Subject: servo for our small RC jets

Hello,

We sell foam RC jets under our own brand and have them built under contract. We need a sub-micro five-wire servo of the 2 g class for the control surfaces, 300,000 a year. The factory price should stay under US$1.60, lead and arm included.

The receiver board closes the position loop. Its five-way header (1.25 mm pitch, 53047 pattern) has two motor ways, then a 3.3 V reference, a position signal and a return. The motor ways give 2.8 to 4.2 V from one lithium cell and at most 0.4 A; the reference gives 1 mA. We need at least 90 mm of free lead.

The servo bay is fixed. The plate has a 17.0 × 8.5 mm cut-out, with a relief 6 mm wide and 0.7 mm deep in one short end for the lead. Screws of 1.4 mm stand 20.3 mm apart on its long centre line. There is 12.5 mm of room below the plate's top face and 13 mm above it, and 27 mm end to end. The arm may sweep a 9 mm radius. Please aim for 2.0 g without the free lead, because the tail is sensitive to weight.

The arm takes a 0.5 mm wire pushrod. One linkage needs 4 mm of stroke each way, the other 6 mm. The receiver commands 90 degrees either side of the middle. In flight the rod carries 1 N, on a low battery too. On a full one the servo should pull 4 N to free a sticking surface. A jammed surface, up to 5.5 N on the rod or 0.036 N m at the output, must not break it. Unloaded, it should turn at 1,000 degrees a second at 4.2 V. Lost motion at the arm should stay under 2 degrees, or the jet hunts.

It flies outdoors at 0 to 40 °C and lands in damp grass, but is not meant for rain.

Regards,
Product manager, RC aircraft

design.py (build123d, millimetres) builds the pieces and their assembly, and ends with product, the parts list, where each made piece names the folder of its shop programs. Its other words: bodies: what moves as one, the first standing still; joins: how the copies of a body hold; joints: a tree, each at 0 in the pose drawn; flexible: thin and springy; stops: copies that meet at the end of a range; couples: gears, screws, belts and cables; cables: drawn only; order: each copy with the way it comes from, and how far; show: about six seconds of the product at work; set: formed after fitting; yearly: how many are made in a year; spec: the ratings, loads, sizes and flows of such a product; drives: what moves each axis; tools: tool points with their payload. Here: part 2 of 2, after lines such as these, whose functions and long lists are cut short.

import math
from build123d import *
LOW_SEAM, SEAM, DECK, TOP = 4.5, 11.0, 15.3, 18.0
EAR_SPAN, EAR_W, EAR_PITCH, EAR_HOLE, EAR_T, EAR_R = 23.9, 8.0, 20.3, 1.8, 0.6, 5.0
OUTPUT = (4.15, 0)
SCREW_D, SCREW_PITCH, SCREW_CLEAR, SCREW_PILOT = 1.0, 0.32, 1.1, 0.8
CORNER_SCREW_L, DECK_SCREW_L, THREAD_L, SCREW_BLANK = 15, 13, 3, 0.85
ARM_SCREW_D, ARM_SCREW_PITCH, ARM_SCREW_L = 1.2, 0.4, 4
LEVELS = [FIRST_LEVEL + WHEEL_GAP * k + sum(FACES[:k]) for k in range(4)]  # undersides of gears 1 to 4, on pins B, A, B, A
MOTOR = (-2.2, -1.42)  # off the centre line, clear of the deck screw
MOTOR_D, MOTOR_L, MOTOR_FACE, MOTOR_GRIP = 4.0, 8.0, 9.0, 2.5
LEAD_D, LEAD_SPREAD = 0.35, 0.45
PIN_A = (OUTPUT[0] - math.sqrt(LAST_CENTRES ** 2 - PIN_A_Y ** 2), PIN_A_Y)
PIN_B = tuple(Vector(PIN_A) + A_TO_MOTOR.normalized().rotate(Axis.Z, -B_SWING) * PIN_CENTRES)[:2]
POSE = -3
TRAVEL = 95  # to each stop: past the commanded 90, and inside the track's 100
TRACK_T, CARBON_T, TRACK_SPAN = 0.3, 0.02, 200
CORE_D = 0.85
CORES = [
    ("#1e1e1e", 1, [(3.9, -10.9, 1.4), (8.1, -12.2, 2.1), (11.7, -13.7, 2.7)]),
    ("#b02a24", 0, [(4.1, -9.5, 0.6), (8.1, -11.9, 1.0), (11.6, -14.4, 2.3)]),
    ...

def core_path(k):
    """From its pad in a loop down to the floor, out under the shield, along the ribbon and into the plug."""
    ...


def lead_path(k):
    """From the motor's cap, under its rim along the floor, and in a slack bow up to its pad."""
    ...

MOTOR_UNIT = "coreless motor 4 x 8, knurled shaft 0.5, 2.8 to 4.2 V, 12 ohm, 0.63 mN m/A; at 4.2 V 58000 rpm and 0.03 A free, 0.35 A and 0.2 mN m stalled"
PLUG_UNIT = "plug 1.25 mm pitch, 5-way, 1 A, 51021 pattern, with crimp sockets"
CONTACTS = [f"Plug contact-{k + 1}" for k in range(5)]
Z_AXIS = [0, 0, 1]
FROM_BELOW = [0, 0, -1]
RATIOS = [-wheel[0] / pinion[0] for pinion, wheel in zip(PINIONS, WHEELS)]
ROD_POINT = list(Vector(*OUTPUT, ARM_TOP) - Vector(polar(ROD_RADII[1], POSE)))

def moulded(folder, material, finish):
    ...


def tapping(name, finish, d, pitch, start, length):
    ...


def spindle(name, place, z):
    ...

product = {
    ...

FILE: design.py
    "pieces": {
        "Top cover": moulded("top_cover", "PA12", "#1c1d1b plastic"),
        "Middle case": {**moulded("middle_case", "PA12", "#1c1d1b plastic"), "set": True},
        "Bottom cover": moulded("bottom_cover", "PA12", "#1c1d1b plastic"),
        "Arm": moulded("arm", "PA6", "#dcdede plastic"),
        "Motor pinion": moulded("motor_pinion", "PA12", "white plastic"),
        "First gear": moulded("first_gear", "PA12", "white plastic"),
        "Second gear": moulded("second_gear", "PA12", "white plastic"),
        "Third gear": moulded("third_gear", "PA12", "white plastic"),
        "Fourth gear": moulded("fourth_gear", "PA12", "black plastic"),
        "Output gear": moulded("output_gear", "acetal (POM)", "#d6d6cc plastic"),
        "Sensor rotor": {**moulded("sensor_rotor", "acetal (POM)", "black plastic"), "set": True},
        "Wiper": {"folder": "wiper", "material": "phosphor bronze", "finish": "silver", "flexible": True},
        "Sensor board": {"folder": "sensor_board", "material": "FR4", "finish": "green"},
        "Track element": {"bought": f"carbon potentiometer track 5k linear, {TRACK_SPAN} deg, on a punched wafer with three pins", "material": "phenolic laminate", "finish": "#3a2a20 plastic", "grams": 0.025},
        "Motor can": {"bought": MOTOR_UNIT, "material": "steel, nickel plated", "finish": "nickel", "grams": 0.46},
        "Motor shaft": {"bought": MOTOR_UNIT, "material": "stainless steel", "finish": "steel", "grams": 0.012},
        "Long gear pin": {"bought": "ground shaft 0.7 x 9.5, hardened stainless", "material": "stainless steel 420", "finish": "steel"},
        "Short gear pin": {"bought": "ground shaft 0.5 x 7, hardened stainless", "material": "stainless steel 420", "finish": "steel"},
        "Corner screw": tapping("pan head tapping screw 1.0 x 15, cross recess PH000", "nickel", SCREW_D, SCREW_PITCH, CORNER_SCREW_L - THREAD_L, CORNER_SCREW_L),
        "Deck screw": tapping("countersunk tapping screw 1.0 x 13, cross recess PH000", "blackened steel", SCREW_D, SCREW_PITCH, DECK_SCREW_L - THREAD_L, DECK_SCREW_L),
        "Arm screw": tapping("flanged pan head tapping screw 1.2 x 4, cross recess PH00", "nickel", ARM_SCREW_D, ARM_SCREW_PITCH, 0, ARM_SCREW_L),
        "Plug housing": {"bought": PLUG_UNIT, "material": "PA6", "finish": "#dfe2d8 plastic", "grams": 0.05},
        "Plug contact": {"bought": PLUG_UNIT, "material": "phosphor bronze", "finish": "tin", "grams": 0.01},
    },
    "bodies": {
        "case": ["Middle case-1"],
        "output": ["Output gear-1", "Arm-1", "Arm screw-1", "Sensor rotor-1", "Wiper-1"],
        "fourth gear": ["Fourth gear-1"],
        "third gear": ["Third gear-1"],
        "second gear": ["Second gear-1"],
        "first gear": ["First gear-1"],
        "motor rotor": ["Motor shaft-1", "Motor pinion-1"],
    },
    "joins": [
        ["Long gear pin-1", "Middle case-1", "press"],
        ["Short gear pin-1", "Middle case-1", "press"],
        ["Motor can-1", "Middle case-1", "glue"],
        ["Motor pinion-1", "Motor shaft-1", "press"],
        ["Output gear-1", "Arm-1", "press"],
        ["Sensor rotor-1", "Output gear-1", "press"],
        ["Sensor rotor-1", "Wiper-1", "stake"],
        ["Middle case-1", "Sensor board-1", "stake"],
        ["Track element-1", "Sensor board-1", "solder"],
    ],
    "joints": [
        {**spindle("output", OUTPUT, TOP), "range": [-TRAVEL - POSE, TRAVEL - POSE]},
        spindle("fourth gear", PIN_A, LEVELS[3]),
        spindle("third gear", PIN_B, LEVELS[2]),
        spindle("second gear", PIN_A, LEVELS[1]),
        spindle("first gear", PIN_B, LEVELS[0]),
        spindle("motor rotor", MOTOR, MOTOR_FACE),
    ],
    "stops": [{"joint": "output", "at": side * TRAVEL - POSE, "between": ["Output gear-1", "Middle case-1"]} for side in (-1, 1)],
    "couples": [
        {"follows": "fourth gear", "drive": "output", "ratio": RATIOS[4], "between": ["Fourth gear-1", "Output gear-1"]},
        {"follows": "third gear", "drive": "fourth gear", "ratio": RATIOS[3], "between": ["Third gear-1", "Fourth gear-1"]},
        {"follows": "second gear", "drive": "third gear", "ratio": RATIOS[2], "between": ["Second gear-1", "Third gear-1"]},
        {"follows": "first gear", "drive": "second gear", "ratio": RATIOS[1], "between": ["First gear-1", "Second gear-1"]},
        {"follows": "motor rotor", "drive": "first gear", "ratio": RATIOS[0], "between": ["Motor pinion-1", "First gear-1"]},
    ],
    # Stalled, 0.2 mN m x 241 gives 0.029 N m at an efficiency of 0.6, and 0.036 freshly greased. The idling train draws 0.09 A,
    # which leaves the motor 47000 rpm: 1170 degrees a second.
    "drives": [{"joint": "output", "by": ["Motor can-1", "Motor shaft-1"], "rated": 0.007, "peak": 0.029, "speed": 1170}],
    "tools": [{"on": "Arm-1", "at": ROD_POINT, "payload_kg": 0.1}],
    # Motor rail: 2.8 to 4.2 V, 0.09 A running and 0.35 A stalled, from the receiver's H-bridge; red and black cores to the board,
    # then the motor's own red and blue leads, with 100 nF across them.
    # Sensor rail: 3.3 V, 0.7 mA, from the receiver's regulator; brown and white cores to the track's ends, yellow from the wiper to its ADC.
    # The servo has no driver, fuse, brake or stop button: the receiver must close the loop, and cut a long stall (1.5 W in the motor).
    "cables": [
        *[{"d": CORE_D, "finish": f"{colour} plastic", "through": core_path(k)} for k, (colour, _, _) in enumerate(CORES)],
        *[{"d": LEAD_D, "finish": f"{colour} plastic", "through": lead_path(k)} for k, colour in enumerate(("blue", "red"))],
    ],
    # The output gear is pressed onto the key while the rotor's disc lies on an anvil; it then keeps the other gears on their pins.
    # The lead, already in its plug, and the motor's leads are soldered to the board on the bench, before motor and board go in;
    "order": [
        {"put": ["Middle case-1"]},
        {"put": ["Long gear pin-1", "Short gear pin-1"], "from": Z_AXIS, "travel": 8},
        {"group": "rotor", "steps": [{"put": ["Wiper-1"]}, {"put": ["Sensor rotor-1"], "from": Z_AXIS, "travel": 3}]},
        {"put": ["@rotor"], "from": FROM_BELOW, "travel": 16},
        *[{"put": [f"{name} gear-1"], "from": Z_AXIS, "travel": 10} for name in ("First", "Second", "Third", "Fourth", "Output")],
        {"group": "motor", "steps": [{"put": ["Motor can-1", "Motor shaft-1"]}, {"put": ["Motor pinion-1"], "from": Z_AXIS, "travel": 3}]},
        {"group": "board", "steps": [{"put": ["Sensor board-1"]}, {"put": ["Track element-1"], "from": Z_AXIS, "travel": 3}]},
        {"put": ["@motor"], "from": FROM_BELOW, "travel": 12},
        {"put": ["@board"], "from": FROM_BELOW, "travel": 9},
        {"put": ["Plug housing-1", *CONTACTS], "from": Z_AXIS, "travel": 5},
        {"put": ["Bottom cover-1"], "from": FROM_BELOW, "travel": 8},
        {"put": ["Top cover-1"], "from": Z_AXIS, "travel": 12},
        {"put": ["Corner screw-1", "Corner screw-2", "Deck screw-1"], "from": Z_AXIS, "travel": 20},
        {"put": ["Arm-1"], "from": Z_AXIS, "travel": 4},
        {"put": ["Arm screw-1"], "from": Z_AXIS, "travel": 6},
    ],
    "show": [
        {"move": {"output": 45}, "seconds": 0.8},
        {"move": {"output": -45}, "seconds": 1.2},
        {"move": {"output": 90}, "seconds": 1.4},
        {"move": {"output": -90}, "seconds": 1.7},
        {"move": {"output": 0}, "seconds": 0.9},
    ],
    "spec": {
        "grams": 2.0,
        "volts": 4.2,
        "mates": [["Top cover-1", f"holes {EAR_PITCH}"]],
        "loads": [{"joint": "output", "newton_metres": 0.036}, {"on": "Arm-1", "newtons": 5.5, "way": [0, 1, 0], "at": ROD_POINT}],
    },
}
